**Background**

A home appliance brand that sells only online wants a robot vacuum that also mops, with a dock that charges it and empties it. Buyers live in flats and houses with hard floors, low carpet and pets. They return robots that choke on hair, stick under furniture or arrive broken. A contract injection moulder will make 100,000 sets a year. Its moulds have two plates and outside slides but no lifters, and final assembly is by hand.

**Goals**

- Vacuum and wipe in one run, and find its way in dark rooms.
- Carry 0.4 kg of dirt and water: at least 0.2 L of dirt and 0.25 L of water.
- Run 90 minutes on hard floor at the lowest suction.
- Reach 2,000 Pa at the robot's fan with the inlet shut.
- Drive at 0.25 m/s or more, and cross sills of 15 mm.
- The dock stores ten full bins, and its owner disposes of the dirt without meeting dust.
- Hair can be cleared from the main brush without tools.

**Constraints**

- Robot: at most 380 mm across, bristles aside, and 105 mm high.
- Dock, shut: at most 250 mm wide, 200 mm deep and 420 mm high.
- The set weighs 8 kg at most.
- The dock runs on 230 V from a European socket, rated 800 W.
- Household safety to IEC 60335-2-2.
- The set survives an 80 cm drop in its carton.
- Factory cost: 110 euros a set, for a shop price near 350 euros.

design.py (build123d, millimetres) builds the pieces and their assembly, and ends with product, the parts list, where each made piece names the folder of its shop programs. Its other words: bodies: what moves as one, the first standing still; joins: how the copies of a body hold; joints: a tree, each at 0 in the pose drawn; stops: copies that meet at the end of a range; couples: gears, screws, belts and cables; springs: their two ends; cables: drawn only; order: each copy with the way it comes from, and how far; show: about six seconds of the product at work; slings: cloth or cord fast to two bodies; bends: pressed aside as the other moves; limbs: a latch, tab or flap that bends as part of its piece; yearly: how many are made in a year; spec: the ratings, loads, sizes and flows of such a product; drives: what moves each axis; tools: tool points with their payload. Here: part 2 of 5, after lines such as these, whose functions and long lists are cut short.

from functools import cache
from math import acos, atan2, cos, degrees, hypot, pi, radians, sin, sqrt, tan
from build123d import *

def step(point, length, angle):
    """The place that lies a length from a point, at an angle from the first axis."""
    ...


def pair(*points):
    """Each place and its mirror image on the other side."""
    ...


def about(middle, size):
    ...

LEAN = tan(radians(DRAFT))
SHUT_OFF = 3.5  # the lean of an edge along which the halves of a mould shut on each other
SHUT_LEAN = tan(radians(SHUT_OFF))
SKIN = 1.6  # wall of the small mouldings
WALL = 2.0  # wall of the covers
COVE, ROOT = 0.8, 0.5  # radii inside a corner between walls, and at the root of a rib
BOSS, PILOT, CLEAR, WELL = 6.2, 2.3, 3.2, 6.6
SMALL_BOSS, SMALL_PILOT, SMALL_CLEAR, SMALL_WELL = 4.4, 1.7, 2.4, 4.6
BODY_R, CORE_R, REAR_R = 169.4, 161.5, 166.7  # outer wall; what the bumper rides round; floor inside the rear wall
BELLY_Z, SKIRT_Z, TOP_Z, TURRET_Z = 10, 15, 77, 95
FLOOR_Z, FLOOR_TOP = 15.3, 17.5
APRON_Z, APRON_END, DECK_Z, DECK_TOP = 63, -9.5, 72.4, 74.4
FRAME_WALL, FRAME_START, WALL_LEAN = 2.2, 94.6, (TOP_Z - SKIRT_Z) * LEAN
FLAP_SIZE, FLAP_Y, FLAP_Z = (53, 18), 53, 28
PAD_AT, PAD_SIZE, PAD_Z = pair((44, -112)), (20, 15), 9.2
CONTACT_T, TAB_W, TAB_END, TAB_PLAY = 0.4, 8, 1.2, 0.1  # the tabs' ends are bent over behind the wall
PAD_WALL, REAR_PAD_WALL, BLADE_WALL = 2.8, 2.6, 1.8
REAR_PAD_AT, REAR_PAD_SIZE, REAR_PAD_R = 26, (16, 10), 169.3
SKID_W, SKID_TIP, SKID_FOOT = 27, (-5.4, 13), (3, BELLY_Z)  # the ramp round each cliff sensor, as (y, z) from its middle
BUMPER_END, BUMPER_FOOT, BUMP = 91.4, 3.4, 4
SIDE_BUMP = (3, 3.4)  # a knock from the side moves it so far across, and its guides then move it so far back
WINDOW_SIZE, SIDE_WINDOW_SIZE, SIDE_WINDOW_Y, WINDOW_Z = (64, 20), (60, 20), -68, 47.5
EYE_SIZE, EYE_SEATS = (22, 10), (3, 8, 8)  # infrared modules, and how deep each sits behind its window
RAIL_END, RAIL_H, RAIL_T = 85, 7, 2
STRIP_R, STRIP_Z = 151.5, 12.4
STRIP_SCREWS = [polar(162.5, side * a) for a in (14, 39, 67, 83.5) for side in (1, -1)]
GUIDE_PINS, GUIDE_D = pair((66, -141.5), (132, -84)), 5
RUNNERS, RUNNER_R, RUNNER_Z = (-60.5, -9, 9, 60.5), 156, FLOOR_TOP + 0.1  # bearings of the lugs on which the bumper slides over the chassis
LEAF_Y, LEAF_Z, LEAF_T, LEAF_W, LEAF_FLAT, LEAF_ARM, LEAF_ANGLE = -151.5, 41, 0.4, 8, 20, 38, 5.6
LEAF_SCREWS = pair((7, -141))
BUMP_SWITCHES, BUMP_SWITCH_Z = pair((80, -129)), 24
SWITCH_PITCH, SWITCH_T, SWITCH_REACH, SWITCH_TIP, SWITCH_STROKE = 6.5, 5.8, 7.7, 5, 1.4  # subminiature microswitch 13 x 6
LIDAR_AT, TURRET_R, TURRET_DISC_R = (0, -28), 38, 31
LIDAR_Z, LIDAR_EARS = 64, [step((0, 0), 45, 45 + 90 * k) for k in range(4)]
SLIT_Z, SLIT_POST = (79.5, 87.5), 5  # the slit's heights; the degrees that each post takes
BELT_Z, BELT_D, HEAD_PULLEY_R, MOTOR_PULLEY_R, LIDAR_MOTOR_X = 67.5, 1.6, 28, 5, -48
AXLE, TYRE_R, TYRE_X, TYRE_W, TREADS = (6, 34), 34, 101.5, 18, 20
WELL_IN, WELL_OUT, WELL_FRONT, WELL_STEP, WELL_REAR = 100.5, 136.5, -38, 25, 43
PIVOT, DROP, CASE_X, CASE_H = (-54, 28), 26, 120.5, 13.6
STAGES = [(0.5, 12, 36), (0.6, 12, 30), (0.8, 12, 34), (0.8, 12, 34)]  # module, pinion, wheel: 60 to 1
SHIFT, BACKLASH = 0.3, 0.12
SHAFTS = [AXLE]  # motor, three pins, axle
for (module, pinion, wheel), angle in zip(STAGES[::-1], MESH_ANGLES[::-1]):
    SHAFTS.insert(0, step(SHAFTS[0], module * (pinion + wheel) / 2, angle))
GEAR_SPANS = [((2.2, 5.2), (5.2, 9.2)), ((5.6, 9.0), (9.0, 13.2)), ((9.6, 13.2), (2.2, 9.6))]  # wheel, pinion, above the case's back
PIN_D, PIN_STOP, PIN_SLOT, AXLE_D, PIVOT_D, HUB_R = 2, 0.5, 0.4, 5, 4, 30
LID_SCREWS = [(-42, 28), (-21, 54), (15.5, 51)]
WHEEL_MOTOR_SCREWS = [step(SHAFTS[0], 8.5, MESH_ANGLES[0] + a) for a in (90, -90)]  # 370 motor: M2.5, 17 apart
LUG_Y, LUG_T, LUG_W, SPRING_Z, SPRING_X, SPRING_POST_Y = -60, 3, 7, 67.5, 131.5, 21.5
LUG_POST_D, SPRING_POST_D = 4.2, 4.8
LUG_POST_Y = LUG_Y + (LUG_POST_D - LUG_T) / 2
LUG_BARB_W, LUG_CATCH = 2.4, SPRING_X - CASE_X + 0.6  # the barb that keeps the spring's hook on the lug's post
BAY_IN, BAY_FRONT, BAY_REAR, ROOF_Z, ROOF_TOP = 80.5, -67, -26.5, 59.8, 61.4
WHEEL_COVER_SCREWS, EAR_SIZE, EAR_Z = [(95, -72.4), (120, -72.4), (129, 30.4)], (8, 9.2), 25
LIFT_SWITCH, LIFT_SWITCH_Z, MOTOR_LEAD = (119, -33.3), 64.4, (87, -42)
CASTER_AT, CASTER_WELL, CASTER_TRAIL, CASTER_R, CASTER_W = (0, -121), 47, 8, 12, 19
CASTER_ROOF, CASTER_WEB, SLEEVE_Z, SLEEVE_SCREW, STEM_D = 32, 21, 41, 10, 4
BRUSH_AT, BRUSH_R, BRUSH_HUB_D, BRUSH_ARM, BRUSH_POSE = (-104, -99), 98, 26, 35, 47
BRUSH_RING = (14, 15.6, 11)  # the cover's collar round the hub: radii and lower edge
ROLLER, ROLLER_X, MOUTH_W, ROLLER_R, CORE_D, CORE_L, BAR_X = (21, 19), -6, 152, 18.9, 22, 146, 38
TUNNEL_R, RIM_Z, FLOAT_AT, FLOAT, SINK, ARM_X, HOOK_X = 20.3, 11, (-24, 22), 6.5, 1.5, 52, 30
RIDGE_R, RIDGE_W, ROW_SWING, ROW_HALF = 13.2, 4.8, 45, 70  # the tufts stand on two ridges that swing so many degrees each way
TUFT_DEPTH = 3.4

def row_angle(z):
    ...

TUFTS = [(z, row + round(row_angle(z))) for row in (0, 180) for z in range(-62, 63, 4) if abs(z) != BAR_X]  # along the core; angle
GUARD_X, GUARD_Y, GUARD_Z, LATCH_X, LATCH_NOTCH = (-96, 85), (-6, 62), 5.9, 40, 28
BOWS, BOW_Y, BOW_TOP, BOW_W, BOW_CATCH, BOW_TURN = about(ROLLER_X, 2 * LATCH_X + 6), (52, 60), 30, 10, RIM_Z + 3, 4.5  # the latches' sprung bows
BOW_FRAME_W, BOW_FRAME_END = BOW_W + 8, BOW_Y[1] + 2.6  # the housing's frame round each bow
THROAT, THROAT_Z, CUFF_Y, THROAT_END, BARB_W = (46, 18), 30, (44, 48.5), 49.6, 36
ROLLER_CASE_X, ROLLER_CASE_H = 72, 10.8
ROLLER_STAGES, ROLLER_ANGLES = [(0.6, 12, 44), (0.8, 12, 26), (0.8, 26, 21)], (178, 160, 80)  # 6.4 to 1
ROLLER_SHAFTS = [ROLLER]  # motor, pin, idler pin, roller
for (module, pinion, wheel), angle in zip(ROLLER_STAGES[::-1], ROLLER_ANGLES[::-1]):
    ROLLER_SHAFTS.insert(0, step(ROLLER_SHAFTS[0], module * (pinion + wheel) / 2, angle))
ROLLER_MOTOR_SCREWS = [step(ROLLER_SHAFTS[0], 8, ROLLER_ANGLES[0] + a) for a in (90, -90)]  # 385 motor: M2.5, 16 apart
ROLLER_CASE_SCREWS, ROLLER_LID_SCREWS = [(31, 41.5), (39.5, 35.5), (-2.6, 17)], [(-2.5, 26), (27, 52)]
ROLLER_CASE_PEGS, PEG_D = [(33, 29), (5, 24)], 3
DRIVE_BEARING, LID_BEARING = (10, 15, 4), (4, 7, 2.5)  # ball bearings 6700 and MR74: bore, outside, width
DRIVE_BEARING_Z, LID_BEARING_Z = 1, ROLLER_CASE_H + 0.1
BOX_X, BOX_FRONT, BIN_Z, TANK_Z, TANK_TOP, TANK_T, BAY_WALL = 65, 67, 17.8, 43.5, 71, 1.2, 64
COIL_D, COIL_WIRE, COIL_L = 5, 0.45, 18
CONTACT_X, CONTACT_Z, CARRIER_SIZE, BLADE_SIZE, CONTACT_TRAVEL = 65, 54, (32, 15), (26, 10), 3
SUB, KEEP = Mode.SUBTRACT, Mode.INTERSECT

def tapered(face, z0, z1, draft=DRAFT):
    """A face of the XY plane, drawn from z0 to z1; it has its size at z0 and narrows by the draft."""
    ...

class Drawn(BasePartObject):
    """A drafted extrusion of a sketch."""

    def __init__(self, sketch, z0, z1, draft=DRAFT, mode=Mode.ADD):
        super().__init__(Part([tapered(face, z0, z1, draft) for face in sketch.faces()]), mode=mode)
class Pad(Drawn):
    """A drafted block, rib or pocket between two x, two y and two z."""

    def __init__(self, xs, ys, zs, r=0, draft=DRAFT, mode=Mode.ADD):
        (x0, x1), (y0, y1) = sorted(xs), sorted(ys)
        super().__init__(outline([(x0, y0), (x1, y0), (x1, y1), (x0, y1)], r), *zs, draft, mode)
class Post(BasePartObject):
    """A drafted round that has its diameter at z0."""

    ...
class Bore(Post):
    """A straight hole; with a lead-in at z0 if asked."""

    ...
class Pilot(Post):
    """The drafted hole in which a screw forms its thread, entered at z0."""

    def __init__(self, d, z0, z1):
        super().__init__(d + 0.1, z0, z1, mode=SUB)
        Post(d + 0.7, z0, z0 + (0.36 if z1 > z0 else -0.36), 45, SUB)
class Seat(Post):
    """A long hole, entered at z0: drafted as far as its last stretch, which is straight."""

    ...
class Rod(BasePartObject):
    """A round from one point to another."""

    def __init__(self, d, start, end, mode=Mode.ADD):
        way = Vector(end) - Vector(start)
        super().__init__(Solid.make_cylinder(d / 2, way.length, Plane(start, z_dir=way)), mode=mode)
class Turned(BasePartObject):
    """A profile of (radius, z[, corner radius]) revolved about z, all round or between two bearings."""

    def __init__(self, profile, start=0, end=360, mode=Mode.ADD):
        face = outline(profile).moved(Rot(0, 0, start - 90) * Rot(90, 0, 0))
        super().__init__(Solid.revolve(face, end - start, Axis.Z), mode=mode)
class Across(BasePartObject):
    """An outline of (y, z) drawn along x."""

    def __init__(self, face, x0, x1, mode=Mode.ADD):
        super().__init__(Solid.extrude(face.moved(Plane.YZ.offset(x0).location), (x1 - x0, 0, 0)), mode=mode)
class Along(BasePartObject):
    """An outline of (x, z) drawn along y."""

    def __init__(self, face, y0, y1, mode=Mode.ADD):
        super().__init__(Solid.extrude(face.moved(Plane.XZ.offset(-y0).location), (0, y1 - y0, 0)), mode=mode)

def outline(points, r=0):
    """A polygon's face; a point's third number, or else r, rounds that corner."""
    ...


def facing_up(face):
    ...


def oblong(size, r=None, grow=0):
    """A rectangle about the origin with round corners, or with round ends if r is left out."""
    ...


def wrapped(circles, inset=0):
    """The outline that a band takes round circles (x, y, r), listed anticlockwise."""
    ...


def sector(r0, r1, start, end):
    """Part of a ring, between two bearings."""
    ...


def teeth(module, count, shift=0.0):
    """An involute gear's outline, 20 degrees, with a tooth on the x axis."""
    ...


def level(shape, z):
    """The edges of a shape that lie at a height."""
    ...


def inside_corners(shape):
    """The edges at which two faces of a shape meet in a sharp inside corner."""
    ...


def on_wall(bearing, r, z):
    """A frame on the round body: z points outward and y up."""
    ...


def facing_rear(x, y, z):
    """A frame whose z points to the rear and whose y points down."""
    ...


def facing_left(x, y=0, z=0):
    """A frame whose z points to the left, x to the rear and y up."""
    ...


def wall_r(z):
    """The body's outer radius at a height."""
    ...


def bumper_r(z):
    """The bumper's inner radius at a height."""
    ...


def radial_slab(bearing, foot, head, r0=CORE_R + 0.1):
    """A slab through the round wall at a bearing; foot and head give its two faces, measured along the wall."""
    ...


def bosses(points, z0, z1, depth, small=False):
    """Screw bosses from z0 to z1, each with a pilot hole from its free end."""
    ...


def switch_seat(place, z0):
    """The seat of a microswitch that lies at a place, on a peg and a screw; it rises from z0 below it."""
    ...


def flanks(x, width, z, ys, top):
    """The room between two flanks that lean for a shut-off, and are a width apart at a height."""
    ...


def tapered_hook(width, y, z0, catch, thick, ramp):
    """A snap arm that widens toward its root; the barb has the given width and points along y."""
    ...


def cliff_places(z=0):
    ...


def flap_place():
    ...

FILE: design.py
def turret_slits(r0=TURRET_R - 5, r1=TURRET_R + 5):
    """The three slits through which the laser looks."""
    slit = Solid.revolve(outline([(r0, SLIT_Z[0]), (r1, SLIT_Z[0]), (r1, SLIT_Z[1]), (r0, SLIT_Z[1])]).moved(Rot(0, 0, SLIT_POST / 2 - 90) * Rot(90, 0, 0)), 120 - SLIT_POST, Axis.Z)
    slit = slit.fillet(2, [e for e in slit.edges().filter_by(GeomType.LINE) if e.bounding_box().size.Z < 0.1])
    return [slit.moved(Rot(0, 0, 120 * k)) for k in range(3)]


def belt_way():
    """The notch through which the lidar's belt runs"""
    return Pad((-45, -20), (-21, 21), (LIDAR_Z, BELT_Z + 3), draft=SHUT_OFF, mode=Mode.PRIVATE)


def make_turret_cap():
    foot, crown, seat = TURRET_R + 0.2, TURRET_R - 0.3, TURRET_Z - SKIN
    with BuildPart() as cap:
        Turned([(foot - 2.3, LIDAR_Z), (foot, LIDAR_Z), (crown, TURRET_Z, 1.5), (TURRET_DISC_R + 0.6, TURRET_Z, 0.4), (TURRET_DISC_R + 0.5, seat), (TURRET_DISC_R - 3, seat), (TURRET_DISC_R - 3, seat - 1.4), (crown - 2.3, seat - 1.4)])
        with PolarLocations(0, 4, 45):  # ears
            Pad((foot - 1, 49.5), (-4.5, 4.5), (LIDAR_Z, LIDAR_Z + SKIN), 0, 0)
        with Locations(*LIDAR_EARS):
            Bore(CLEAR, LIDAR_Z, LIDAR_Z + SKIN)
        with PolarLocations(0, 3, -90):  # a rib behind each post
            Pad((TURRET_R - 5.5, TURRET_R - 1.5), (-0.9, 0.9), (seat - 1.4, DECK_Z))
        add(belt_way(), mode=SUB)
        add(turret_slits(), mode=SUB)
    return cap.part


def make_turret_disc():
    with BuildPart() as disc:
        Turned([(0, 0), (TURRET_DISC_R - 5, 0), (TURRET_DISC_R - 4.8, -1.2), (TURRET_DISC_R - 3.1, -1.2), (TURRET_DISC_R - 3.1, 0), (TURRET_DISC_R, 0), (TURRET_DISC_R - 0.05, SKIN, 0.6), (0, SKIN)])
    return disc.part


def wall_layer(place, outer, inner, z):
    """A layer of the round wall between two radius functions, near a place and in that place's frame."""
    bearing = degrees(atan2(place.position.X, -place.position.Y))
    ring = Turned([(inner(z - 20), z - 20), (outer(z - 20), z - 20), (outer(z + 20), z + 20), (inner(z + 20), z + 20)], bearing - 20, bearing + 20, Mode.PRIVATE)
    return ring.moved(place.inverse())


def make_side_flap():
    """The soft flap over the main switch."""
    place, inside = flap_place(), lambda z: wall_r(z) - FRAME_WALL
    with BuildPart() as flap:
        add(wall_layer(place, wall_r, inside, FLAP_Z) & tapered(oblong(FLAP_SIZE, 3, 0.05), 12, -20, 0))
        add(wall_layer(place, inside, lambda z: inside(z) - 1.2, FLAP_Z) & tapered(oblong(FLAP_SIZE, 3, 0.8), 12, -20, 0))  # lip
        Drawn(outline([(12, -3), (20, 0), (12, 3)], 0.5), 12, -20, 0, SUB)  # nail notch
    return flap.part


# ---------------------------------------------------------------- bumper


def beside(side, y, z):
    """A frame on the round body whose z points straight to one side, as the moulds' slides draw."""
    return Plane((side * sqrt(BODY_R**2 - y**2), y, z), x_dir=(0, side, 0), z_dir=(side, 0, 0)).location


def window_places():
    return [on_wall(0, BODY_R, WINDOW_Z), beside(1, SIDE_WINDOW_Y, WINDOW_Z), beside(-1, SIDE_WINDOW_Y, WINDOW_Z)]


def window_cuts(reach=14):
    return [tapered(oblong(size), reach, -depth, 0).moved(place) for place, size, depth in zip(window_places(), (WINDOW_SIZE, SIDE_WINDOW_SIZE, SIDE_WINDOW_SIZE), (8, 22, 22))]


def make_bumper():
    with BuildPart() as bumper:
        Turned([(bumper_r(SKIRT_Z), SKIRT_Z), (BODY_R, SKIRT_Z), (wall_r(TOP_Z), TOP_Z, 1.4), (bumper_r(TOP_Z), TOP_Z, 0.6)], -BUMPER_END, BUMPER_END)
        add([radial_slab(side * BUMPER_END, (-side * 0.05, side), (-side * (0.05 + WALL_LEAN), side)) for side in (1, -1)], mode=SUB)  # the ends lean for draft
        for x, y in STRIP_SCREWS:
            with Locations(Location((x, y, 0), (0, 0, degrees(atan2(y, x))))):
                Pad((0, 4.5), (-0.9, 0.9), (SKIRT_Z, SKIRT_Z + 8))
                Post(SMALL_BOSS + 0.2, SKIRT_Z, SKIRT_Z + 9)
                Pilot(SMALL_PILOT, SKIRT_Z, SKIRT_Z + 7.5)
        for bearing in RUNNERS:
            with Locations(Rot(0, 0, bearing)):
                Pad((-4, 4), (WALL - BODY_R, -RUNNER_R), (RUNNER_Z, RUNNER_Z + WALL))
                Across(outline([(WALL - BODY_R, RUNNER_Z + 1), (1 - RUNNER_R - WALL, RUNNER_Z + 1), (1 - RUNNER_R - WALL, RUNNER_Z + WALL), (WALL - BODY_R, RUNNER_Z + 7)]), -0.8, 0.8)
        for x, y in BUMP_SWITCHES:  # paddles that work the switches
            tip, face, zs = x - SWITCH_TIP, y - SWITCH_REACH - BUMP + SWITCH_STROKE, (FLOOR_TOP + 0.5, BUMP_SWITCH_Z + 7)
            Pad(about(tip, 2), (-sqrt((BODY_R - 2) ** 2 - tip**2), face - 1), zs)
            Pad(about(tip, 2 * SIDE_BUMP[0] + 1.6), (face - SKIN, face), zs)
        add(window_cuts(), mode=SUB)
    return bumper.part


def window(place, size, seat, depth):
    """A pane with a flange behind the bumper's wall, and the socket of its sensor."""
    layer = lambda outer, inner: wall_layer(place, outer, inner, WINDOW_Z)
    prism = lambda grow: tapered(oblong(size, grow=grow), -depth, 12)
    behind = layer(lambda z: wall_r(z) - WALL, lambda z: wall_r(z) - 22)
    with BuildPart() as pane:
        add(layer(wall_r, bumper_r) & prism(-0.05))
        add(layer(bumper_r, lambda z: bumper_r(z) - 1.2) & tapered(oblong(size, grow=2), -depth - 4, 12, 0))
        add(behind & prism(-1.9), mode=SUB)
        add(behind & tapered(oblong(EYE_SIZE, 0, 1.6), 6, -seat - 3))
        add(behind & tapered(oblong(EYE_SIZE, 0, -0.4), -seat, 6), mode=SUB)
        Drawn(oblong(EYE_SIZE, 0, 0.1), -seat, -seat - 3, 0, SUB)
    return pane.part


def make_front_window():
    return window(window_places()[0], WINDOW_SIZE, EYE_SEATS[0], 9)


@cache
def make_left_window():
    return window(window_places()[1], SIDE_WINDOW_SIZE, EYE_SEATS[1], 26)


def make_right_window():
    return handed(make_left_window(), Plane.YZ)

def make_rub_rail():
    with BuildPart() as rail:
        Turned([(BODY_R, SKIRT_Z), (BODY_R + RAIL_T, SKIRT_Z, 0.5), (BODY_R + RAIL_T - 0.15, SKIRT_Z + RAIL_H, 0.5), (wall_r(SKIRT_Z + RAIL_H), SKIRT_Z + RAIL_H)], -RAIL_END, RAIL_END)
    return rail.part


def make_lower_strip():
    with BuildPart() as strip:
        Turned([(STRIP_R, STRIP_Z + 0.6), (STRIP_R + 1, STRIP_Z), (BODY_R - 2.6, STRIP_Z), (BODY_R - 0.3, SKIRT_Z - 0.8), (BODY_R - 0.3, SKIRT_Z), (STRIP_R, SKIRT_Z)], -BUMPER_END, BUMPER_END)
        for side in (1, -1):
            Drawn(outline([(side * 148, -9), (side * 172, 5), (side * 148, 5)]), STRIP_Z, SKIRT_Z, 0, SUB)
        with Locations(*cliff_places()):
            Pad(about(0, SKID_W + 9), (SKID_TIP[0] - BUMP - 0.6, 9), (STRIP_Z, SKIRT_Z), 2, 0, SUB)
        with Locations((BRUSH_AT[0], BRUSH_AT[1] - 1)):
            Bore(2 * (BRUSH_RING[1] + BUMP + 0.4), STRIP_Z, SKIRT_Z)
        with Locations(*STRIP_SCREWS):
            Bore(SMALL_WELL, STRIP_Z, SKIRT_Z - 1.2)
            Bore(SMALL_CLEAR, STRIP_Z, SKIRT_Z)
        with Locations(*GUIDE_PINS):
            Post(GUIDE_D, SKIRT_Z, FLOOR_TOP + 0.5, 0)
    return strip.part


LEAF_BEND, LEAF_TAB = 1.6, (26, 16)  # inside radius; the tab's width and reach


def make_bumper_spring():
    """A leaf with two arms and a tab for its screws"""
    top, t, r = -LEAF_BEND - 1.5, LEAF_T, LEAF_BEND
    knee = step((LEAF_FLAT, -t - r), r + t, 90 - LEAF_ANGLE)
    with BuildPart() as spring:
        with BuildSketch(Plane.XY.offset(top - LEAF_W)):
            corner = LEAF_FLAT + (r + t) * tan(radians(LEAF_ANGLE / 2))
            tip = step(knee, LEAF_ARM, -LEAF_ANGLE)
            half = [(corner, 0, r + t), (*tip, 0), (*step(tip, t, -90 - LEAF_ANGLE), 0), (corner - t * tan(radians(LEAF_ANGLE / 2)), -t, r)]
            add(outline(half + [(-x, y, c) for x, y, c in half[::-1]]))
        extrude(amount=LEAF_W)
        Across(outline([(0, top), (0, 0, r), (LEAF_TAB[1], 0), (LEAF_TAB[1], t), (-t, t, r + t), (-t, top)]), *about(0, LEAF_TAB[0]))
        with Locations(*[(x, y - LEAF_Y) for x, y in LEAF_SCREWS]):
            Bore(SMALL_CLEAR, 0, t)
    return spring.part


def contact(size, round_ends, wall, spread=45):
    """A stamped contact: its face lies on z = 0, and two tabs reach down through a wall and are spread behind it."""
    t, half = CONTACT_T, size[1] / 2
    with BuildPart() as piece:
        with BuildSketch():
            add(oblong(size, None if round_ends else 1))
            Rectangle(TAB_W + 2, size[1], mode=SUB)
            Rectangle(TAB_W + 2, size[1] - 3)
        extrude(amount=t)
        shift = t / 2 * tan(radians(spread / 2))
        knee = [(half, shift - wall - t / 2), (half - t, -shift - wall - t / 2)] if spread else []
        ends = [step(step((half - t / 2, -wall - t / 2), TAB_END - t / 2, spread - 90), side * t / 2, spread) for side in (1, -1)]
        tab = [(*point, r) for point, r in zip([(half, t), *knee[:1], *ends, *knee[1:], (half - t, 0)], [2 * t, *[0] * (len(knee) + 2), t])]
        Across(outline(tab + [(-y, z, r) for y, z, r in tab[::-1]]), *about(0, TAB_W))
    return piece.part


def make_charging_pad():
    return contact(PAD_SIZE, False, PAD_WALL)


def make_rear_contact():
    return contact(REAR_PAD_SIZE, False, REAR_PAD_WALL)


def make_dock_contact():
    return contact(BLADE_SIZE, True, BLADE_WALL)


# ---------------------------------------------------------------- drive wheels (the arm's frame: x to the rear, y up, z outboard)


def handed(part, plane):
    with BuildPart() as other:
        add(mirror(part, plane, mode=Mode.PRIVATE))
    return other.part


def pin_seat(d, z0, z1, slot=0):
    """The hole for a gear's pin, or a slot along x, with a shoulder at z1 that keeps the pin in."""
    shoulder = z1 - PIN_STOP if z1 > z0 else z1 + PIN_STOP
    if slot:
        Drawn(oblong((d + slot, d)), z0, shoulder, 0, SUB)
    else:
        Bore(d, z0, shoulder)
    Bore(d - 0.8, z0, z1)


def arm_plan(inset=0):
    circles = [(*PIVOT, 5), (*AXLE, 17.2), (*LID_SCREWS[2], 5.1), (*LID_SCREWS[1], 5.1), (*SHAFTS[1], 12.3), (LUG_Y + 2.5, 54, 5)]
    return wrapped(circles, inset)


LUG_FRONT = Location((LUG_Y - LUG_T / 2, SPRING_Z, 0), (0, 0, 90))  # on the lug's front face; its y points ahead


@cache
def make_left_gear_case():
    """The gear case is the suspension arm."""
    with BuildPart() as case:
        Drawn(arm_plan(), 0, CASE_H)
        Drawn(arm_plan(1.6), CASE_H, SKIN, mode=SUB)
        fillet(inside_corners(case), COVE)
        with Locations(PIVOT):
            Post(PIVOT_D + 4, SKIN, CASE_H)
            Post(PIVOT_D + 3.6, 0, -6)
            Seat(PIVOT_D + 0.15, CASE_H, -6, 3)
        with Locations(AXLE):
            Post(12.6, 0, -6)
            Post(12.6, SKIN, 2, 0)
            Seat(8.92, -6, 2, 3)  # sintered bush 5 x 9 x 8, shut in between hub and gear
        for place, spans in zip(SHAFTS[1:], GEAR_SPANS):
            with Locations(place):
                Post(4.6, SKIN, min(min(spans)) - 0.2)
                pin_seat(PIN_D - 0.02, CASE_H, 0)
        bosses(LID_SCREWS, SKIN, CASE_H - SKIN, 10, True)
        with Locations(SHAFTS[0]):
            Bore(6.6, 0, SKIN)  # centres the motor
        with Locations(*WHEEL_MOTOR_SCREWS):
            Bore(2.8, 0, SKIN)
        # the lug takes the spring and runs between the cover's stops
        Pad(about(LUG_Y, LUG_T), (57.6, SPRING_Z + 2), (0, LUG_W))
        with Locations((LUG_POST_Y, SPRING_Z)):
            Post(LUG_POST_D - 0.1, 0, CASE_H + 1)
        add(LUG_FRONT * tapered_hook(LUG_BARB_W, 0, 0, LUG_CATCH, 1.1, 0))
    return case.part


def make_right_gear_case():
    return handed(make_left_gear_case(), Plane.XY)


@cache
def make_left_gear_lid():
    top = CASE_H + SKIN
    with BuildPart() as lid:
        Drawn(arm_plan(0.15), CASE_H, top, 0)
        with BuildSketch() as lip:  # the step that keeps dust out
            add(arm_plan(1.75))
            add(arm_plan(2.75), mode=SUB)
            with Locations(PIVOT):
                Circle(6, mode=SUB)
        Drawn(lip.sketch, CASE_H, CASE_H - 1.2, 0)
        for (x, y), spans in zip(SHAFTS[1:], GEAR_SPANS):  # the last pin locates the lid; the others sit in slots that point at it
            with Locations(Location((x, y, 0), (0, 0, degrees(atan2(SHAFTS[3][1] - y, SHAFTS[3][0] - x))))):
                Post(4.6, CASE_H, max(map(max, spans)) + 0.2)
                pin_seat(PIN_D + 0.05, 0, top, 0 if (x, y) == SHAFTS[3] else PIN_SLOT)
        with Locations(AXLE):
            Post(8, CASE_H, CASE_H - 0.2, 0)
            Bore(AXLE_D + 0.2, CASE_H - 1, top)
        with Locations(PIVOT):
            Bore(PIVOT_D + 0.15, CASE_H, top)
        with Locations(*LID_SCREWS):
            Post(SMALL_WELL + 2.2, CASE_H, CASE_H - SKIN, 0)
            Bore(SMALL_WELL, top, top - 2)
            Bore(SMALL_CLEAR, top, CASE_H - SKIN)
        Drawn(arm_plan(-2) - arm_plan(1.75), CASE_H, CASE_H - 2, 0, SUB)
    return lid.part


def make_right_gear_lid():
    return handed(make_left_gear_lid(), Plane.XY)


def web(module, count, hub_d, z0, z1):
    """The recess that keeps a moulded wheel's walls even."""
    rim = module * (count / 2 - 1.55) - 1.6
    Turned([(hub_d / 2, z0), (rim, z0), (rim - 0.3, z1, ROOT), (hub_d / 2 + 0.3, z1, ROOT)], mode=SUB)


def compound_gear(wheel, pinion, wheel_span, pinion_span):
    """A wheel and the next stage's pinion in one moulding"""
    free, joined = wheel_span if pinion_span[1] > wheel_span[1] else wheel_span[::-1]
    with BuildPart() as gear:
        Drawn(teeth(*wheel, -SHIFT), *wheel_span, 0)
        Drawn(teeth(*pinion, SHIFT), *pinion_span, 0)
        web(*wheel, 5, free, (free + joined) / 2)
        Bore(PIN_D + 0.1, 0, CASE_H)
    return gear.part


def make_first_gear():
    return compound_gear(STAGES[0][::2], STAGES[1][:2], *GEAR_SPANS[0])


def make_second_gear():
    return compound_gear(STAGES[1][::2], STAGES[2][:2], *GEAR_SPANS[1])


def make_third_gear():
    return compound_gear(STAGES[2][::2], STAGES[3][:2], *GEAR_SPANS[2])


def make_axle_gear():
    """Pressed on the axle's knurl"""
    with BuildPart() as gear:
        Drawn(teeth(*STAGES[3][::2], -SHIFT), 2.2, 8.6, 0)
        web(*STAGES[3][::2], 9, 8.6, 4.4)
        Post(7.4, 8.6, CASE_H - 0.4)
        Seat(AXLE_D - 0.08, 2.2, CASE_H - 0.4, 5.5)
    return gear.part


def motor_pinion(stage, shaft_d, z0, z1):
    """Pressed on a motor's knurled shaft"""
    with BuildPart() as gear:
        Drawn(teeth(*stage[:2], SHIFT), z0, z1, 0)
        Bore(shaft_d - 0.05, z0, z1, 0.3)
    return gear.part


def make_wheel_pinion():
    return motor_pinion(STAGES[0], 2, 1.9, 5.5)


AXLE_SPAN = (TYRE_X + SKIN - CASE_X, CASE_H + SKIN - 0.1)
AXLE_KNURLS, AXLE_R = [(AXLE_SPAN[0] + 0.5, -7), (3, 12.5)], AXLE_D / 2 - 0.01
HUB_SEAT, AXLE_STEP = 4.5, -6.3  # the hub's end is thinner, so that its knurl passes through the bush
AXLE_PROFILE = [(0, AXLE_SPAN[0]), (HUB_SEAT / 2 - 0.4, AXLE_SPAN[0]), (HUB_SEAT / 2, AXLE_SPAN[0] + 0.5), (HUB_SEAT / 2, AXLE_STEP), (AXLE_R, AXLE_STEP + 0.5),
                (AXLE_R, AXLE_SPAN[1] - 0.5), (AXLE_R - 0.4, AXLE_SPAN[1]), (0, AXLE_SPAN[1])]


def make_wheel_axle():
    """Knurled under the hub and under the gear"""
    with BuildPart() as axle:
        Turned(AXLE_PROFILE)
    return axle.part


KNURLED_PINS = {  # diameter, length, and the stretches that are knurled
    "Pivot pin": (PIVOT_D, 60, [(57.5, 59.5)]), "Caster axle": (3, 28, [(0.4, 3.9), (24.1, 27.6)]), "Roller axle": (3, 16, [(0.4, 8)]),
    "Mop wheel axle": (2, 14, [(0.3, 2.7), (11.3, 13.7)]), "Lid pin": (3, 16, [(12.4, 15.6)]), "Door pin": (2, 14, [(9.6, 13.7)])}


def pin_profile(d, length):
    return [(0, 0), (0.4 * d, 0), (d / 2, 0.1 * d), (d / 2, length - 0.1 * d), (0.4 * d, length), (0, length)]


@cache
def make_dowel(d, length):
    with BuildPart() as pin:
        Turned(pin_profile(d, length))
    return pin.part


def knurled_pin(name):
    return make_dowel(*KNURLED_PINS[name][:2])


def make_pivot_pin():
    return knurled_pin("Pivot pin")


def make_caster_axle():
    return knurled_pin("Caster axle")


def make_roller_axle():
    return knurled_pin("Roller axle")


def make_mop_wheel_axle():
    return knurled_pin("Mop wheel axle")


def make_lid_pin():
    return knurled_pin("Lid pin")


def make_door_pin():
    return knurled_pin("Door pin")


def make_wheel_hub():
    """A cup that opens toward the gear case; z = 0 is its inboard face."""
    boss = CASE_X - TYRE_X + AXLE_STEP
    with BuildPart() as hub:
        Post(2 * HUB_R, 0, TYRE_W)
        Post(2 * HUB_R - 4, TYRE_W, SKIN, mode=SUB)
        with PolarLocations(0, 6, 30):
            Pad((3, HUB_R - 1.5), (-0.7, 0.7), (SKIN, boss - 2))
        Post(9.4, SKIN, boss)
        fillet(inside_corners(hub).filter_by(lambda edge: edge.center().Z < boss - 3), ROOT)
        Seat(HUB_SEAT - 0.08, boss, SKIN, 5.5)
    return hub.part


def make_tyre():
    """Two rows of staggered blocks, moulded over the hub."""
    pitch, middle = 360 / TREADS, TYRE_W / 2
    with BuildPart() as tyre:
        for end, turn in ((0, 0), (TYRE_W, pitch / 2)):
            with BuildSketch() as row:
                Circle(TYRE_R)
                add([sector(TYRE_R - 1.5, TYRE_R + 1, turn + k * pitch + 6, turn + k * pitch + 12) for k in range(TREADS)], mode=SUB)
            Drawn(row.sketch, middle, end)
        Post(2 * HUB_R, 0, TYRE_W, mode=SUB)
    return tyre.part


def wheel_cover_plan(grow=0):
    g = grow
    corners = [(BAY_IN - g, BAY_FRONT - g), (WELL_OUT + g, BAY_FRONT - g), (WELL_OUT + g, WELL_STEP + g), (CASE_X + 2 + g, WELL_STEP + g), (CASE_X + 2 + g, WELL_REAR + g), (WELL_IN - g, WELL_REAR + g), (WELL_IN - g, BAY_REAR + g), (BAY_IN - g, BAY_REAR + g)]
    return outline([(x, y, 3 - g if k in (3, 6) else 1 + g) for k, (x, y) in enumerate(corners)])


def wheel_cover_body(grow, roof, r=0):
    """The cover's room, or with grow its outside: a low box, whose roof's edge has a radius r, and the arch over the tyre."""
    with BuildPart() as low:
        Drawn(wheel_cover_plan(grow), FLOOR_TOP, roof)
        if r:
            fillet(level(low, roof), r)
    with BuildPart() as body:
        Pad((WELL_IN - grow, CASE_X + 2 + grow), (BAY_REAR, WELL_REAR + grow), (FLOOR_TOP, DECK_Z))
        Rod(2 * (TYRE_R + 1.3 + grow), (BAY_IN, *AXLE), (WELL_OUT, *AXLE), KEEP)
        add(low.part)
    return body.part


LUG_SWING = PIVOT[0] + (LUG_Y + LUG_T / 2 - PIVOT[0]) / cos(radians(DROP)) + (ROOF_TOP - PIVOT[1]) * tan(radians(DROP))


@cache
def make_left_wheel_cover():
    """Dust cover of the wheel, with the arm's pivot and stops"""
    with BuildPart() as cover:
        add(wheel_cover_body(1.7, ROOF_TOP))
        with Locations(*WHEEL_COVER_SCREWS):
            Drawn(oblong(EAR_SIZE, 0.6), EAR_Z, EAR_Z + WALL, 0)
            Bore(CLEAR, EAR_Z, EAR_Z + WALL)
        add(wheel_cover_body(0, ROOF_Z, COVE), mode=SUB)
        Pad((CASE_X - 0.25, CASE_X + LUG_W + 0.25), (LUG_Y - LUG_T / 2, LUG_SWING), (ROOF_Z, ROOF_TOP + 0.1), draft=0, mode=SUB)
        Pad((CASE_X + LUG_W, CASE_X + CASE_H + 1.3), (LUG_Y - LUG_T / 2 - 1.2, LUG_POST_Y + LUG_POST_D / 2 + 0.3), (ROOF_Z, ROOF_TOP + 0.1), draft=0, mode=SUB)  # passes the post and its barb
        with Locations((SPRING_X, SPRING_POST_Y)):
            Post(SPRING_POST_D, ROOF_TOP, DECK_Z - 0.3)
        with Locations(MOTOR_LEAD):
            Bore(9, ROOF_Z, ROOF_TOP)
        switch_seat(Pos(*LIFT_SWITCH, LIFT_SWITCH_Z), ROOF_TOP - LIFT_SWITCH_Z)
        Rod(PIVOT_D - 0.08, (BAY_IN - 3, *PIVOT), (WELL_OUT + 3, *PIVOT), SUB)
    return cover.part


def make_right_wheel_cover():
    return handed(make_left_wheel_cover(), Plane.YZ)


def coil(outer, wire, length):
    with BuildPart() as spring:
        Post(outer, 0, length, 0)
        Bore(outer - 2 * wire, 0, length)
    return spring.part


SPRING_START = LUG_Y - LUG_T / 2 - 0.1
WHEEL_SPRING = (7, 0.8, SPRING_POST_Y + SPRING_POST_D / 2 - 0.1 - SPRING_START)  # outside, wire, fitted length inside the hooks


def make_wheel_spring():
    return coil(*WHEEL_SPRING)


def make_return_spring():
    return coil(COIL_D, COIL_WIRE, COIL_L)


# ---------------------------------------------------------------- caster and side brush

CASTER_BELLY, CASTER_FLAT, CASTER_RIM, CASTER_BODY_R = 4, 7, 11, CASTER_WELL / 2 - 1.8  # the belly rises from its flat to a rim above the cover's underside
CASTER_BRIDGE, CASTER_END, CASTER_TOP, STEM_TOP, CLIP_Z = 25, 18.8, 31, 47, 44.2


def caster_tunnel(grow=0):
    with BuildPart() as tunnel:
        Pad(about(0, CASTER_W + 1.2 + 2 * grow), (CASTER_TRAIL - CASTER_R - 1 - grow, 30), (CASTER_BELLY, CASTER_BRIDGE + grow))
        fillet(tunnel.edges() - level(tunnel, CASTER_BELLY), COVE + grow)
    return tunnel.part


def behind_caster(grow=0):
    """The room behind the tunnel's mouth, which leans."""
    mouth = [(CASTER_END + grow + (CASTER_RIM - z) * SHUT_LEAN, z) for z in (CASTER_TOP, 0)]
    return Across(outline(mouth + [(CASTER_WELL, 0), (CASTER_WELL, CASTER_TOP)]), *about(0, CASTER_WELL), Mode.PRIVATE)


def axle_slot(name, y, z):
    """The slot, open below, into which an axle's knurled ends are pressed."""
    d, length, _ = KNURLED_PINS[name]
    r = d / 2 - 0.04
    Across(outline([(y - r, 0), (y + r, 0), (y + r, z + r, r), (y - r, z + r, r)]), *about(0, length + 0.2), SUB)


def under_caster(lift=0):
    """The room below the caster's belly."""
    return Turned([(0, 0), (CASTER_BODY_R, 0), (CASTER_BODY_R, CASTER_RIM + lift), (CASTER_FLAT, CASTER_BELLY + lift), (0, CASTER_BELLY + lift)], mode=Mode.PRIVATE)


def make_caster_body():
    r, high = CASTER_BODY_R, 22
    with BuildPart() as body:
        add(caster_tunnel(1.8))
        Post(2 * r - 0.3, CASTER_BELLY, CASTER_TOP, mode=KEEP)
        Pad((-15.6, 15.6), about(CASTER_TRAIL, 6.6), (CASTER_BELLY, CASTER_R + 3.3))
        add(under_caster(0.5), mode=SUB)
        Turned([(0, CASTER_BELLY), (CASTER_FLAT, CASTER_BELLY), (r, CASTER_RIM), (r - 0.2, high), (r - 1.7, high), (r - 1.9, CASTER_RIM + 1.1, COVE), (CASTER_FLAT - 0.4, CASTER_BELLY + 1.8), (0, CASTER_BELLY + 1.8)])
        Post(8, CASTER_BRIDGE + 1.8, CASTER_TOP)
        add([caster_tunnel(), behind_caster()], mode=SUB)
        axle_slot("Caster axle", CASTER_TRAIL, CASTER_R)
        for x in (-8.5, 0, 8.5):  # grooves in the nose
            add(under_caster(0.4) & Pad(about(x, 1), (-r + 4, -7), (0, CASTER_RIM), draft=0, mode=Mode.PRIVATE), mode=SUB)
        Bore(STEM_D - 0.05, CASTER_BRIDGE, CASTER_TOP, 0.3)
    return body.part


def barrel(r, width, crown, bore, treaded):
    """A crowned roller about z; a large one is hollow, and has staggered treads."""
    half, land = width / 2, width / 5
    mouth = bore / 2 + (half - land) * LEAN
    with BuildPart() as roller:
        with BuildSketch(Plane.XZ):
            with BuildLine():
                ThreePointArc((r - crown, -half), (r, 0), (r - crown, half))
                Polyline((r - crown, half), (mouth, half), (bore / 2, land), (bore / 2, -land), (mouth, -half), (r - crown, -half))
            make_face()
        revolve()
        if treaded:
            for side in (1, -1):
                Drawn(Sketch([sector(r - 0.8, r + 1, a, a + 45) for a in range(22 * side, 360 + 22 * side, 90)]), side * half, side * 1.5, mode=SUB)
                Turned([(bore / 2 + 1.8, side * half), (r - crown - 1.4, side * half), (r - crown - 1.6, side), (bore / 2 + 2, side)], mode=SUB)
    return roller.part


def make_caster_roller():
    return barrel(CASTER_R, CASTER_W, 1.6, 3.2, True)


def make_caster_sleeve():
    """Bearing of the caster's stem"""
    with BuildPart() as sleeve:
        Drawn(oblong((2 * SLEEVE_SCREW + 7, 10)), SLEEVE_Z, SLEEVE_Z + WALL, 0)
        Post(8.1, SLEEVE_Z, CASTER_TOP)
        Post(8, SLEEVE_Z + WALL, CLIP_Z - 0.2, 0)
        Seat(STEM_D + 0.2, CASTER_TOP, CLIP_Z - 0.2, 6.5)
        with Locations(*pair((SLEEVE_SCREW, 0))):
            Bore(SMALL_CLEAR, SLEEVE_Z, CLIP_Z)
    return sleeve.part


STEM_PROFILE = [(0, CASTER_BRIDGE - 1.3), (3.2, CASTER_BRIDGE - 1.3), (3.5, CASTER_BRIDGE - 1), (3.5, CASTER_BRIDGE), (STEM_D / 2, CASTER_BRIDGE), (STEM_D / 2, STEM_TOP - 0.4), (STEM_D / 2 - 0.4, STEM_TOP), (0, STEM_TOP)]


def make_caster_stem():
    """Headed, knurled under the head, grooved for a DIN 6799 clip 3.2"""
    with BuildPart() as stem:
        Turned(STEM_PROFILE)
        Turned([(1.6, CLIP_Z), (3, CLIP_Z), (3, CLIP_Z + 0.65), (1.6, CLIP_Z + 0.65)], mode=SUB)
    return stem.part


ARM_Z, BRUSH_SHAFT, BRUSH_BARB_Z = 7, 4.5, 9.5


@cache
def make_brush_tuft():
    """A flared bundle of nylon bristles, along x from the brush's axis."""
    root, flare, half, strands = BRUSH_ARM - 9, 62, 8.5, 7
    with BuildPart() as tuft:
        with BuildSketch():
            tips = [point for k in range(strands) for y in [half * (2 * k / (strands - 1) - 1)] for point in ((BRUSH_R - y * y / 60, y - 0.95), (BRUSH_R - y * y / 60, y + 0.95), (BRUSH_R - 19, 0.56 * (y + 1.4)))][:-1]
            add(outline([(root, -1.5), (BRUSH_ARM + 2, -1.5), (flare, -2.4, 60)] + tips + [(flare, 2.4, 60), (BRUSH_ARM + 2, 1.5), (root, 1.5)]))
        extrude(amount=12)
        with BuildSketch(Plane.XZ):
            add(outline([(root, ARM_Z - 1.1), (BRUSH_ARM + 6, ARM_Z - 1.1, 30), (flare + 8, 0.1, 60), (BRUSH_R + 1, 0.1), (BRUSH_R + 1, 0.45), (BRUSH_R - 10, 2.8, 20), (flare + 8, 2.6, 58), (BRUSH_ARM + 6, ARM_Z + 1.1, 32), (root, ARM_Z + 1.1)]))
        extrude(amount=12, both=True, mode=KEEP)
    return tuft.part


def make_brush_hub():
    r, top = BRUSH_HUB_D / 2, 12
    with BuildPart() as hub:
        Turned([(0, 3), (4.5, 3, 0.6), (5, 4), (r - 0.6, 4.8, 2), (r, ARM_Z), (r - 0.2, top), (r - 2, top), (r - 2.4, ARM_Z), (0, ARM_Z - 0.5)])
        Post(9.4, ARM_Z - 1, top + 2)
        with PolarLocations(0, 3):
            Pad((r - 2, BRUSH_ARM), (-2.7, 2.7), (ARM_Z, ARM_Z + 2.1), draft=3)
            Pad((r - 2, BRUSH_ARM), (-2.7, 2.7), (ARM_Z, ARM_Z - 2.1), draft=3)
            Pad((BRUSH_ARM - 9, BRUSH_ARM + 1), (-1.5, 1.5), about(ARM_Z, 2.2), draft=0, mode=SUB)
        Drawn(outline([step((0, 0), r - 3, 42), step((0, 0), r + 8, 60) + (0.8,), step((0, 0), r - 3, 78)]), ARM_Z, ARM_Z - 2, 3)  # the tab that pulls it off
        Pad(about(0, BRUSH_SHAFT), about(0, BRUSH_SHAFT), (top + 2, ARM_Z), draft=0, mode=SUB)
        Across(outline(pair((BRUSH_SHAFT / 2, ARM_Z))[::-1] + pair((BRUSH_SHAFT / 2 + 0.4, BRUSH_BARB_Z))), *about(0, BRUSH_SHAFT), SUB)  # room of the shaft's barb
    return hub.part


# ---------------------------------------------------------------- main roller

TUNNEL_X = about(ROLLER_X, MOUTH_W)
CAP_D, CAP_L, JOURNAL, SQUARE, CATCH_Z, FRONT_CATCH = 11, 9.5, 6.4, 4.4, 20, -3.5
TILT = 9  # the square and its socket taper so much, so that the roller tilts out of its tunnel


def arch(r, z0=RIM_Z):
    """The roller's tunnel in section: a half round on drafted legs."""
    (y, z), foot = ROLLER, r + (ROLLER[1] - z0) * LEAN * 1.5
    return facing_up(Face(Wire([Edge.make_three_point_arc((y + r, z), (y, z + r), (y - r, z)), *Wire.make_polygon([(y - r, z), (y - foot, z0), (y + foot, z0), (y + r, z)], close=False).edges()])))


def tunnel(grow=0):
    """The roller's room and the pocket of its bearing cap; with grow, their walls."""
    with BuildPart() as room:
        for r, x0, x1 in ((TUNNEL_R, TUNNEL_X[0] - grow, TUNNEL_X[1] + grow), (CAP_D / 2, TUNNEL_X[0] - CAP_L - 0.2 - grow, TUNNEL_X[0] + 1)):
            add(Across(arch(r + grow), x0, x1, Mode.PRIVATE) & Pad((x0, x1), (-20, 60), (RIM_Z, 60), mode=Mode.PRIVATE))
    return room.part


def throat_bore():
    return tapered(oblong(THROAT, 3, -1.4), THROAT_END, ROLLER[0]).moved(facing_rear(0, 0, THROAT_Z))


def make_roller_housing():
    """It floats on two arms, and its throat leads to the bin"""
    y, z = FLOAT_AT
    with BuildPart() as housing:
        add(tunnel(WALL))
        with Locations(facing_rear(0, 0, THROAT_Z)):
            Drawn(oblong(THROAT, 3, 0.25), ROLLER[0] + 6, THROAT_END)
        crest = THROAT_Z + THROAT[1] / 2
        Across(outline([(CUFF_Y[1] + 0.1, crest - 1), (CUFF_Y[1] + 0.1, crest + 0.4), (THROAT_END, crest), (THROAT_END, crest - 1)]), *about(0, BARB_W))  # the barb behind which the bellows' cuff sits
        for side in (1, -1):
            x = ROLLER_X + side * ARM_X
            tail = FLOOR_TOP + 12 * tan(radians(FLOAT)) + (z - FLOOR_TOP) * (1 - 1 / cos(radians(FLOAT)))
            heel = FLOOR_TOP + 11 * tan(radians(SINK))
            arm = outline([(2, z + 3), (y - 12, z + 3), (y - 12, tail), (y - 9, z - 2.4), (y + 7, z - 2.4), (y + 8, heel), (y + 11, heel), (y + 12, z - 3), (-8, z - 3), (-2, RIM_Z), (2, RIM_Z)])
            section = outline([(x - 1.35, RIM_Z), (x + 1.35, RIM_Z), (x + 1.5, z), (x + 1.45, z + 3), (x - 1.45, z + 3), (x - 1.5, z)])  # drafted both ways from the pin
            add(Across(arm, *about(x, 4), Mode.PRIVATE) & Along(section, y - 13, 3, Mode.PRIVATE))
            Rod(4, (x, y, z), (x + side * 9.5, y, z))
            Pad(about(ROLLER_X + side * HOOK_X, 12), (FRONT_CATCH, 0), (RIM_Z, CATCH_Z))
        for x in BOWS:  # a frame for each of the guard's latches, which also locates the guard
            Pad(about(x, BOW_FRAME_W), (ROLLER[0] + TUNNEL_R + 1, BOW_FRAME_END), (RIM_Z, BOW_CATCH), draft=0)
            Pad(about(x, BOW_W + 1.4), (BOW_Y[0] - 0.1, BOW_Y[1] + 0.1), (RIM_Z, BOW_CATCH), draft=0, mode=SUB)
        for place in ROLLER_CASE_PEGS:
            with Locations(facing_left(ROLLER_CASE_X, *place)):
                Turned([(0, -1), (PEG_D / 2, -1), (PEG_D / 2, SKIN - 0.4), (PEG_D / 2 - 0.3, SKIN), (0, SKIN)])
        for u, v in ROLLER_CASE_SCREWS:
            Across(outline([(u - 2.6, RIM_Z), (u + 2.6, RIM_Z), (u + 2.2, v + 2.2, 2.1), (u - 2.2, v + 2.2, 2.1)]), ROLLER_CASE_X - 8, ROLLER_CASE_X)
            Rod(SMALL_PILOT, (ROLLER_CASE_X, u, v), (ROLLER_CASE_X - 6.6, u, v), SUB)
        add([tunnel(), throat_bore()], mode=SUB)
        Across(arch(JOURNAL / 2 + 1), TUNNEL_X[1] - 2, ROLLER_CASE_X + 1, SUB)
    return housing.part


def ridge_section(x, z0, z1):
    """The plan of a stretch of ridge at a height along the mould's pull."""
    lean, zs = x * 1.5 * LEAN, [z0 + (z1 - z0) * k / 12 for k in range(13)]
    zs[0], zs[-1] = z0 + lean, z1 - lean
    flanks = [[Vector(x, (RIDGE_R + CORE_D / 2) / 2 * sin(radians(row_angle(z))) + side * (RIDGE_W / 2 - lean), z) for z in zs] for side in (1, -1)]
    return Face(Wire([Edge.make_spline(flanks[0]), Edge.make_line(flanks[0][-1], flanks[1][-1]), Edge.make_spline(flanks[1][::-1]), Edge.make_line(flanks[1][0], flanks[0][0])]))


def roller_moulding():
    half, r = CORE_L / 2, CORE_D / 2
    with BuildPart() as ridge:  # notched for the guard's bars
        for stretch in ((4 - ROW_HALF, -BAR_X - 2), (2 - BAR_X, BAR_X - 2), (BAR_X + 2, ROW_HALF - 4)):
            loft([ridge_section(x, *stretch) for x in (0.5, RIDGE_R + 1)], ruled=True)
        Post(2 * RIDGE_R, -half, half, 0, KEEP)
    with BuildPart() as core:
        with PolarLocations(0, 2):
            add(ridge.part)
        Post(CORE_D, -half, half, 0)
        for z0, z1 in ((-half, -BAR_X - 3), (3 - BAR_X, -1), (1, BAR_X - 3), (BAR_X + 3, half)):  # paddles, notched for the guard's bars
            Pad((-0.8, 0.8), (-r - 3.5, r + 3.5), (z0, z1), draft=0)
        for side in (1, -1):
            Bore(CORE_D - 4.6, side * half, side * (half - 3))
            Post(CORE_D - 4.6, side * (half - 3), side, mode=SUB)
    return core.part


def make_roller_core():
    with BuildPart() as core:
        add(roller_moulding())
        add([Solid.make_cylinder(1, TUFT_DEPTH + 0.5, Plane((*step((0, 0), RIDGE_R + 0.5, a), z), z_dir=(*step((0, 0), -1, a), 0))) for z, a in TUFTS], mode=SUB)
    return core.part


def make_roller_tuft():
    """z = 0 on the roller's axis."""
    with BuildPart() as tuft:
        Turned([(0, RIDGE_R - TUFT_DEPTH), (1.025, RIDGE_R - TUFT_DEPTH), (1.025, RIDGE_R + 0.2), (1.85, ROLLER_R), (0, ROLLER_R)])
    return tuft.part


def roller_plug():
    """The flange and plug that close an end of the core; z = 0 on that end."""
    plug = CORE_D - 4.6
    Post(CORE_D + 3, 0, SKIN, 0)
    Post(plug - 0.1, 0, -3, 0)
    Post(plug - 0.1, -3, -7, 3)
    Turned([(0, -7), (plug / 2 - 1.8, -7), (plug / 2 - 1.8 - 7 * LEAN, 0, COVE), (0, 0)], mode=SUB)


def make_roller_drive_end():
    """Its square sits in the socket gear"""
    with BuildPart() as end:
        roller_plug()
        Post(JOURNAL, SKIN, SKIN + 3, 0)
        Pad(about(0, SQUARE), about(0, SQUARE), (SKIN + 3, 8.8))
        Pad(about(0, SQUARE - 0.1), about(0, SQUARE - 0.1), (8.8, 11), draft=TILT)
        Post(2.6, 0, 2.8, mode=SUB)
    return end.part


def make_roller_free_end():
    """It holds the steel axle"""
    with BuildPart() as end:
        roller_plug()
        Post(JOURNAL, SKIN, SKIN + 1.2, 0)
        Post(JOURNAL, 0, -7)
        fillet(level(inside_corners(end), 0).sort_by(SortBy.RADIUS)[0], COVE)
        Bore(2.96, SKIN + 1.2, -5.5, 0.3)
    return end.part

def make_felt_washer():
    """Keeps hair from the bearings"""
    return coil(18, 9.1 - JOURNAL / 2, 1)


def make_bearing_cap():
    """The roller's axle turns in it"""
    with BuildPart() as cap:
        Post(CAP_D, 0, CAP_L)
        Turned([(3.1, CAP_L), (CAP_D / 2 - 1.2, CAP_L), (CAP_D / 2 - 1.25, CAP_L - 4), (3.15, CAP_L - 4)], mode=SUB)
        Seat(3.15, 0, CAP_L - 1.6, 5)
    return cap.part


def roller_case_plan(inset=0):
    circles = [(*ROLLER, 11.3), (*ROLLER_CASE_SCREWS[1], 4.6), (*ROLLER_LID_SCREWS[1], 5.3), (*ROLLER_SHAFTS[1], 16), (*ROLLER_SHAFTS[0], 13), (*ROLLER_CASE_SCREWS[2], 4.6)]
    return wrapped(circles, inset)


ROLLER_SPANS = ((2.0, 5.5), (5.9, 10.4))  # the two layers of gears


def make_roller_gear_case():
    """In the arm's frame"""
    with BuildPart() as case:
        Drawn(roller_case_plan(), 0, ROLLER_CASE_H)
        Drawn(roller_case_plan(1.45), ROLLER_CASE_H, SKIN, mode=SUB)
        fillet(level(inside_corners(case), SKIN), COVE)
        with Locations(*ROLLER_SHAFTS[1:3]):
            Post(4.6, SKIN, ROLLER_SPANS[0][0] - 0.2, 0)
            pin_seat(PIN_D - 0.02, ROLLER_SPANS[0][0], 0)
        with Locations(*[step(ROLLER_SHAFTS[2], 5, ROLLER_ANGLES[1] + a) for a in (120, 180)]):  # rests under the idler
            Post(2.6, SKIN, ROLLER_SPANS[1][0] - 0.2)
        with Locations(ROLLER):
            _, outside, width = DRIVE_BEARING
            Post(outside + 2.6, SKIN, DRIVE_BEARING_Z + width, 1.5)
            Bore(outside - 0.04, DRIVE_BEARING_Z + width, DRIVE_BEARING_Z)
            Post(outside + 0.3, DRIVE_BEARING_Z + width, DRIVE_BEARING_Z + width - 1.5, 7, SUB)  # lead-in
            Post(outside - 1.8, DRIVE_BEARING_Z, 0, 5, SUB)
        with Locations(*ROLLER_CASE_PEGS):
            Bore(PEG_D + 0.15, 0, SKIN)
        with Locations(ROLLER_SHAFTS[0]):
            Bore(10.1, 0, SKIN)  # centres the motor
        with Locations(*ROLLER_MOTOR_SCREWS):
            Bore(2.8, 0, SKIN)
        with Locations(*ROLLER_CASE_SCREWS):
            Bore(SMALL_CLEAR, 0, SKIN)
        bosses(ROLLER_LID_SCREWS, SKIN, ROLLER_CASE_H, 9, True)
    return case.part


def make_roller_gear_lid():
    """Closes the roller's gear case"""
    top = ROLLER_CASE_H + SKIN
    with BuildPart() as lid:
        Drawn(roller_case_plan(0.1), ROLLER_CASE_H, top, 0)
        with Locations(*ROLLER_SHAFTS[1:3]):
            Post(PIN_D + 2.6, ROLLER_CASE_H - 0.2, top + 0.7, 0)
            pin_seat(PIN_D + 0.05, ROLLER_CASE_H - 1, top + 0.7)
        with Locations(ROLLER):
            _, outside, width = LID_BEARING
            Post(outside + 2.8, top, LID_BEARING_Z + width + 1.6, 0)
            Bore(outside - 0.04, ROLLER_CASE_H, LID_BEARING_Z + width, 0.3)
            Bore(outside - 1.2, LID_BEARING_Z, LID_BEARING_Z + width + 0.6)  # it also clears the vestige of the gear's sprue
        with Locations(*ROLLER_LID_SCREWS):
            Bore(SMALL_CLEAR, ROLLER_CASE_H, top)
    return lid.part


def make_roller_pinion():
    return motor_pinion(ROLLER_STAGES[0], 2.3, 2.2, 5.8)


def make_roller_first_gear():
    return compound_gear(ROLLER_STAGES[0][::2], ROLLER_STAGES[1][:2], ROLLER_SPANS[0], (ROLLER_SPANS[0][1], ROLLER_SPANS[1][1]))


def make_roller_idler():
    """It lies on two rests beside the first gear"""
    with BuildPart() as gear:
        Drawn(teeth(*ROLLER_STAGES[1][::2], -SHIFT), *ROLLER_SPANS[1], 0)
        web(*ROLLER_STAGES[1][::2], 5, ROLLER_SPANS[1][1], 8)
        Bore(PIN_D + 0.1, 0, ROLLER_CASE_H)
    return gear.part


def make_roller_socket_gear():
    """It runs in two ball bearings, and its square socket drives the roller"""
    (large, _, wide), (small, _, narrow) = DRIVE_BEARING, LID_BEARING
    with BuildPart() as gear:
        Drawn(teeth(*ROLLER_STAGES[2][::2], SHIFT), *ROLLER_SPANS[1], 0)
        web(ROLLER_STAGES[2][0], 23, 7, ROLLER_SPANS[1][1], 8)
        for d, face, shoulder, end in ((large + 0.04, ROLLER_SPANS[1][0], DRIVE_BEARING_Z + wide, 0.1), (small + 0.04, ROLLER_SPANS[1][1], LID_BEARING_Z, LID_BEARING_Z + narrow - 0.1)):
            lead = 0.4 if end > shoulder else -0.4
            Turned([(0, face), (d / 2 + 0.4, face), (d / 2 + 0.4, shoulder), (d / 2, shoulder), (d / 2, end - lead), (d / 2 - 0.3, end), (0, end)])
        mouth = SQUARE + 0.15 + 2 * 2.2 * tan(radians(TILT))
        Pad(about(0, mouth), about(0, mouth), (0.1, 2.3), draft=TILT, mode=SUB)
        Pad(about(0, SQUARE + 0.15), about(0, SQUARE + 0.15), (2.3, 8.4), mode=SUB)
    return gear.part


HOOKS, HOOK_W, HOOK_RAMP = about(ROLLER_X, 2 * HOOK_X), 10, 0.6  # the front hooks let go once the rear edge is lifted


def latch_bow():
    """A latch's section: it rises from the guard, turns, and comes down past its barb to the thumb's bar"""
    (y0, y1), catch, bar = BOW_Y, BOW_CATCH + 0.05, GUARD_Z - 0.8
    outside = [(y0, GUARD_Z), (y0 + 0.25, BOW_TOP, 3.6), (y1 - 0.25, BOW_TOP, 3.6), (y1, catch + 3), (y1 + 0.9, catch + 0.6), (y1 + 0.9, catch), (y1, catch), (y1 - 0.1, bar)]
    return outline(outside + [(y1 - WALL, bar), (y1 - WALL - 0.3, BOW_TOP - WALL, 1.6), (y0 + WALL + 0.3, BOW_TOP - WALL, 1.6), (y0 + WALL, GUARD_Z)])


def bow_flanks(x, ys, top, grow=0):
    """The tapering width of a latch's bow."""
    return flanks(x, BOW_W + 2 * grow, BOW_CATCH, ys, top)


def make_roller_guard():
    top, sole, opening = GUARD_Z + SKIN, GUARD_Z - 1.4, (3, 36.4)
    with BuildPart() as guard:
        Pad(GUARD_X, GUARD_Y, (top, GUARD_Z), 6, 30)
        Pad(GUARD_X, GUARD_Y, (top, RIM_Z - 0.5), 6, 0)
        Pad((GUARD_X[0] + 1.4, GUARD_X[1] - 1.4), (GUARD_Y[0] + 1.4, GUARD_Y[1] - 1.4), (top, RIM_Z), 4.6, 0, SUB)
        Pad((ROLLER_CASE_X, GUARD_X[1] + 1), (1, GUARD_Y[1] + 1), (top, RIM_Z), draft=0, mode=SUB)  # room of the gear case
        Pad((TUNNEL_X[0] - WALL, ROLLER_CASE_X - 0.2), about(ROLLER[0], 2 * TUNNEL_R + 4), (top, RIM_Z), draft=1)  # meets the housing's rim
        Pad(about(TUNNEL_X[0] - CAP_L / 2 - 1.5, 2.4), about(ROLLER[0], 8), (top, ROLLER[1] - CAP_D / 2 + 0.05))  # holds the bearing cap
        Pad(about(ROLLER_X, MOUTH_W + 9), (0, 47), (GUARD_Z, sole), 1.5, 20)
        Pad(TUNNEL_X, about(ROLLER[0], 2 * TUNNEL_R), (RIM_Z, top), draft=1, mode=SUB)
        for x0, x1 in ((-MOUTH_W / 2, -BAR_X - 1.4), (1.4 - BAR_X, BAR_X - 1.4), (BAR_X + 1.4, MOUTH_W / 2)):
            Pad((ROLLER_X + x0, ROLLER_X + x1), opening, (sole, top), draft=0, mode=SUB)
        Pad(about(ROLLER_X, 2 * LATCH_X), about(GUARD_Y[1], 4), (top, RIM_Z), draft=0, mode=SUB)  # room of the bellows
        for x, bow in zip(about(ROLLER_X, 2 * LATCH_X), BOWS):  # the latches open when their bars are pushed forward
            Pad(about(x, LATCH_NOTCH), (BOW_Y[0] + WALL, GUARD_Y[1] + 3), (sole, RIM_Z), 1.5, 0, SUB)
            add(Across(latch_bow(), *about(bow, 2 * BOW_W), Mode.PRIVATE) & bow_flanks(bow, (BOW_Y[0] - 1, BOW_Y[1] + 2), BOW_TOP))
            Pad(about(x, LATCH_NOTCH - 4), (BOW_Y[1] - WALL, BOW_Y[1] - 0.1), (GUARD_Z - 0.8, top), draft=0)
        for x in HOOKS:
            Pad(about(x, HOOK_W + 4), (GUARD_Y[0] - 1, FRONT_CATCH), (top, RIM_Z), draft=0, mode=SUB)
            Pad(about(x, HOOK_W + 2), (FRONT_CATCH - 0.2, FRONT_CATCH + 1.6), (sole, top), draft=0, mode=SUB)
            add(Pos(x, 0) * tapered_hook(HOOK_W, FRONT_CATCH - 0.2, top, CATCH_Z - 0.15, 1.1, HOOK_RAMP))
    return guard.part


LIP_SECTION = [(0, 0), (6, 0), (6, -1), (1.2, -3.2), (0, -3.2)]


def make_guard_lip():
    """The rubber lip behind the suction slot."""
    with BuildPart() as lip:
        Across(outline(LIP_SECTION), *about(0, MOUTH_W))
    return lip.part


# Along each bellows, how far it swells; the roller's cuff is stretched over its throat
BELLOWS_RIDGES = [(0, 0), (5, 0), (7.5, 2), (10, 0), (12.5, 2), (15, 0), (19.2, 0)]
CUFF_L = CUFF_Y[1] - CUFF_Y[0]
ROLLER_RIDGES = [(0, -0.3), (CUFF_L, -0.3), *[(CUFF_L + 2.3 * k, 3.3 * (k % 2)) for k in range(1, 7)], (BAY_WALL + 2.2 - CUFF_Y[0], 0)]


def bellows_body(ridges, grow):
    with BuildPart() as body:
        for (z0, a), (z1, b) in zip(ridges, ridges[1:]):
            Drawn(oblong(THROAT, 3, max(a, b) + grow), *((z0, z1) if a >= b else (z1, z0)), degrees(atan2(abs(a - b), z1 - z0)))
    return body.part


def bellows(ridges, wall, lean=0):
    """A cuff, the folds, and a neck that sits in a wall between a flange, which leans as that wall does, and the flared lip that seals."""
    end, flare = ridges[-1][0], degrees(atan2(2, 1))
    rim = end + 1.35
    with BuildPart() as boot:
        add(bellows_body(ridges, wall))
        Drawn(oblong(THROAT, 3, wall + 1.6), end + 0.8, end, flare)
        Drawn(oblong(THROAT, 3, wall + 1.6), end + 0.8, rim, 0)
        with Locations(Location((0, 0, end - 2.2), (lean, 0, 0))):
            Drawn(oblong(THROAT, 3, 2.2), -1, 0, 0)
        add(bellows_body(ridges, 0), mode=SUB)
        Drawn(oblong(THROAT, 3), end, rim, 0, SUB)
        Drawn(oblong(THROAT, 3, 1.8), rim, rim - 0.9, flare, SUB)
    return boot.part


def make_bellows():
    return bellows(BELLOWS_RIDGES, 1.2)


def make_roller_bellows():
    """Three deep folds with flanks 0.55 thick, 40 Shore A: the housing floats against about 0.2 N a mm"""
    return bellows(ROLLER_RIDGES, 1, SHUT_OFF)
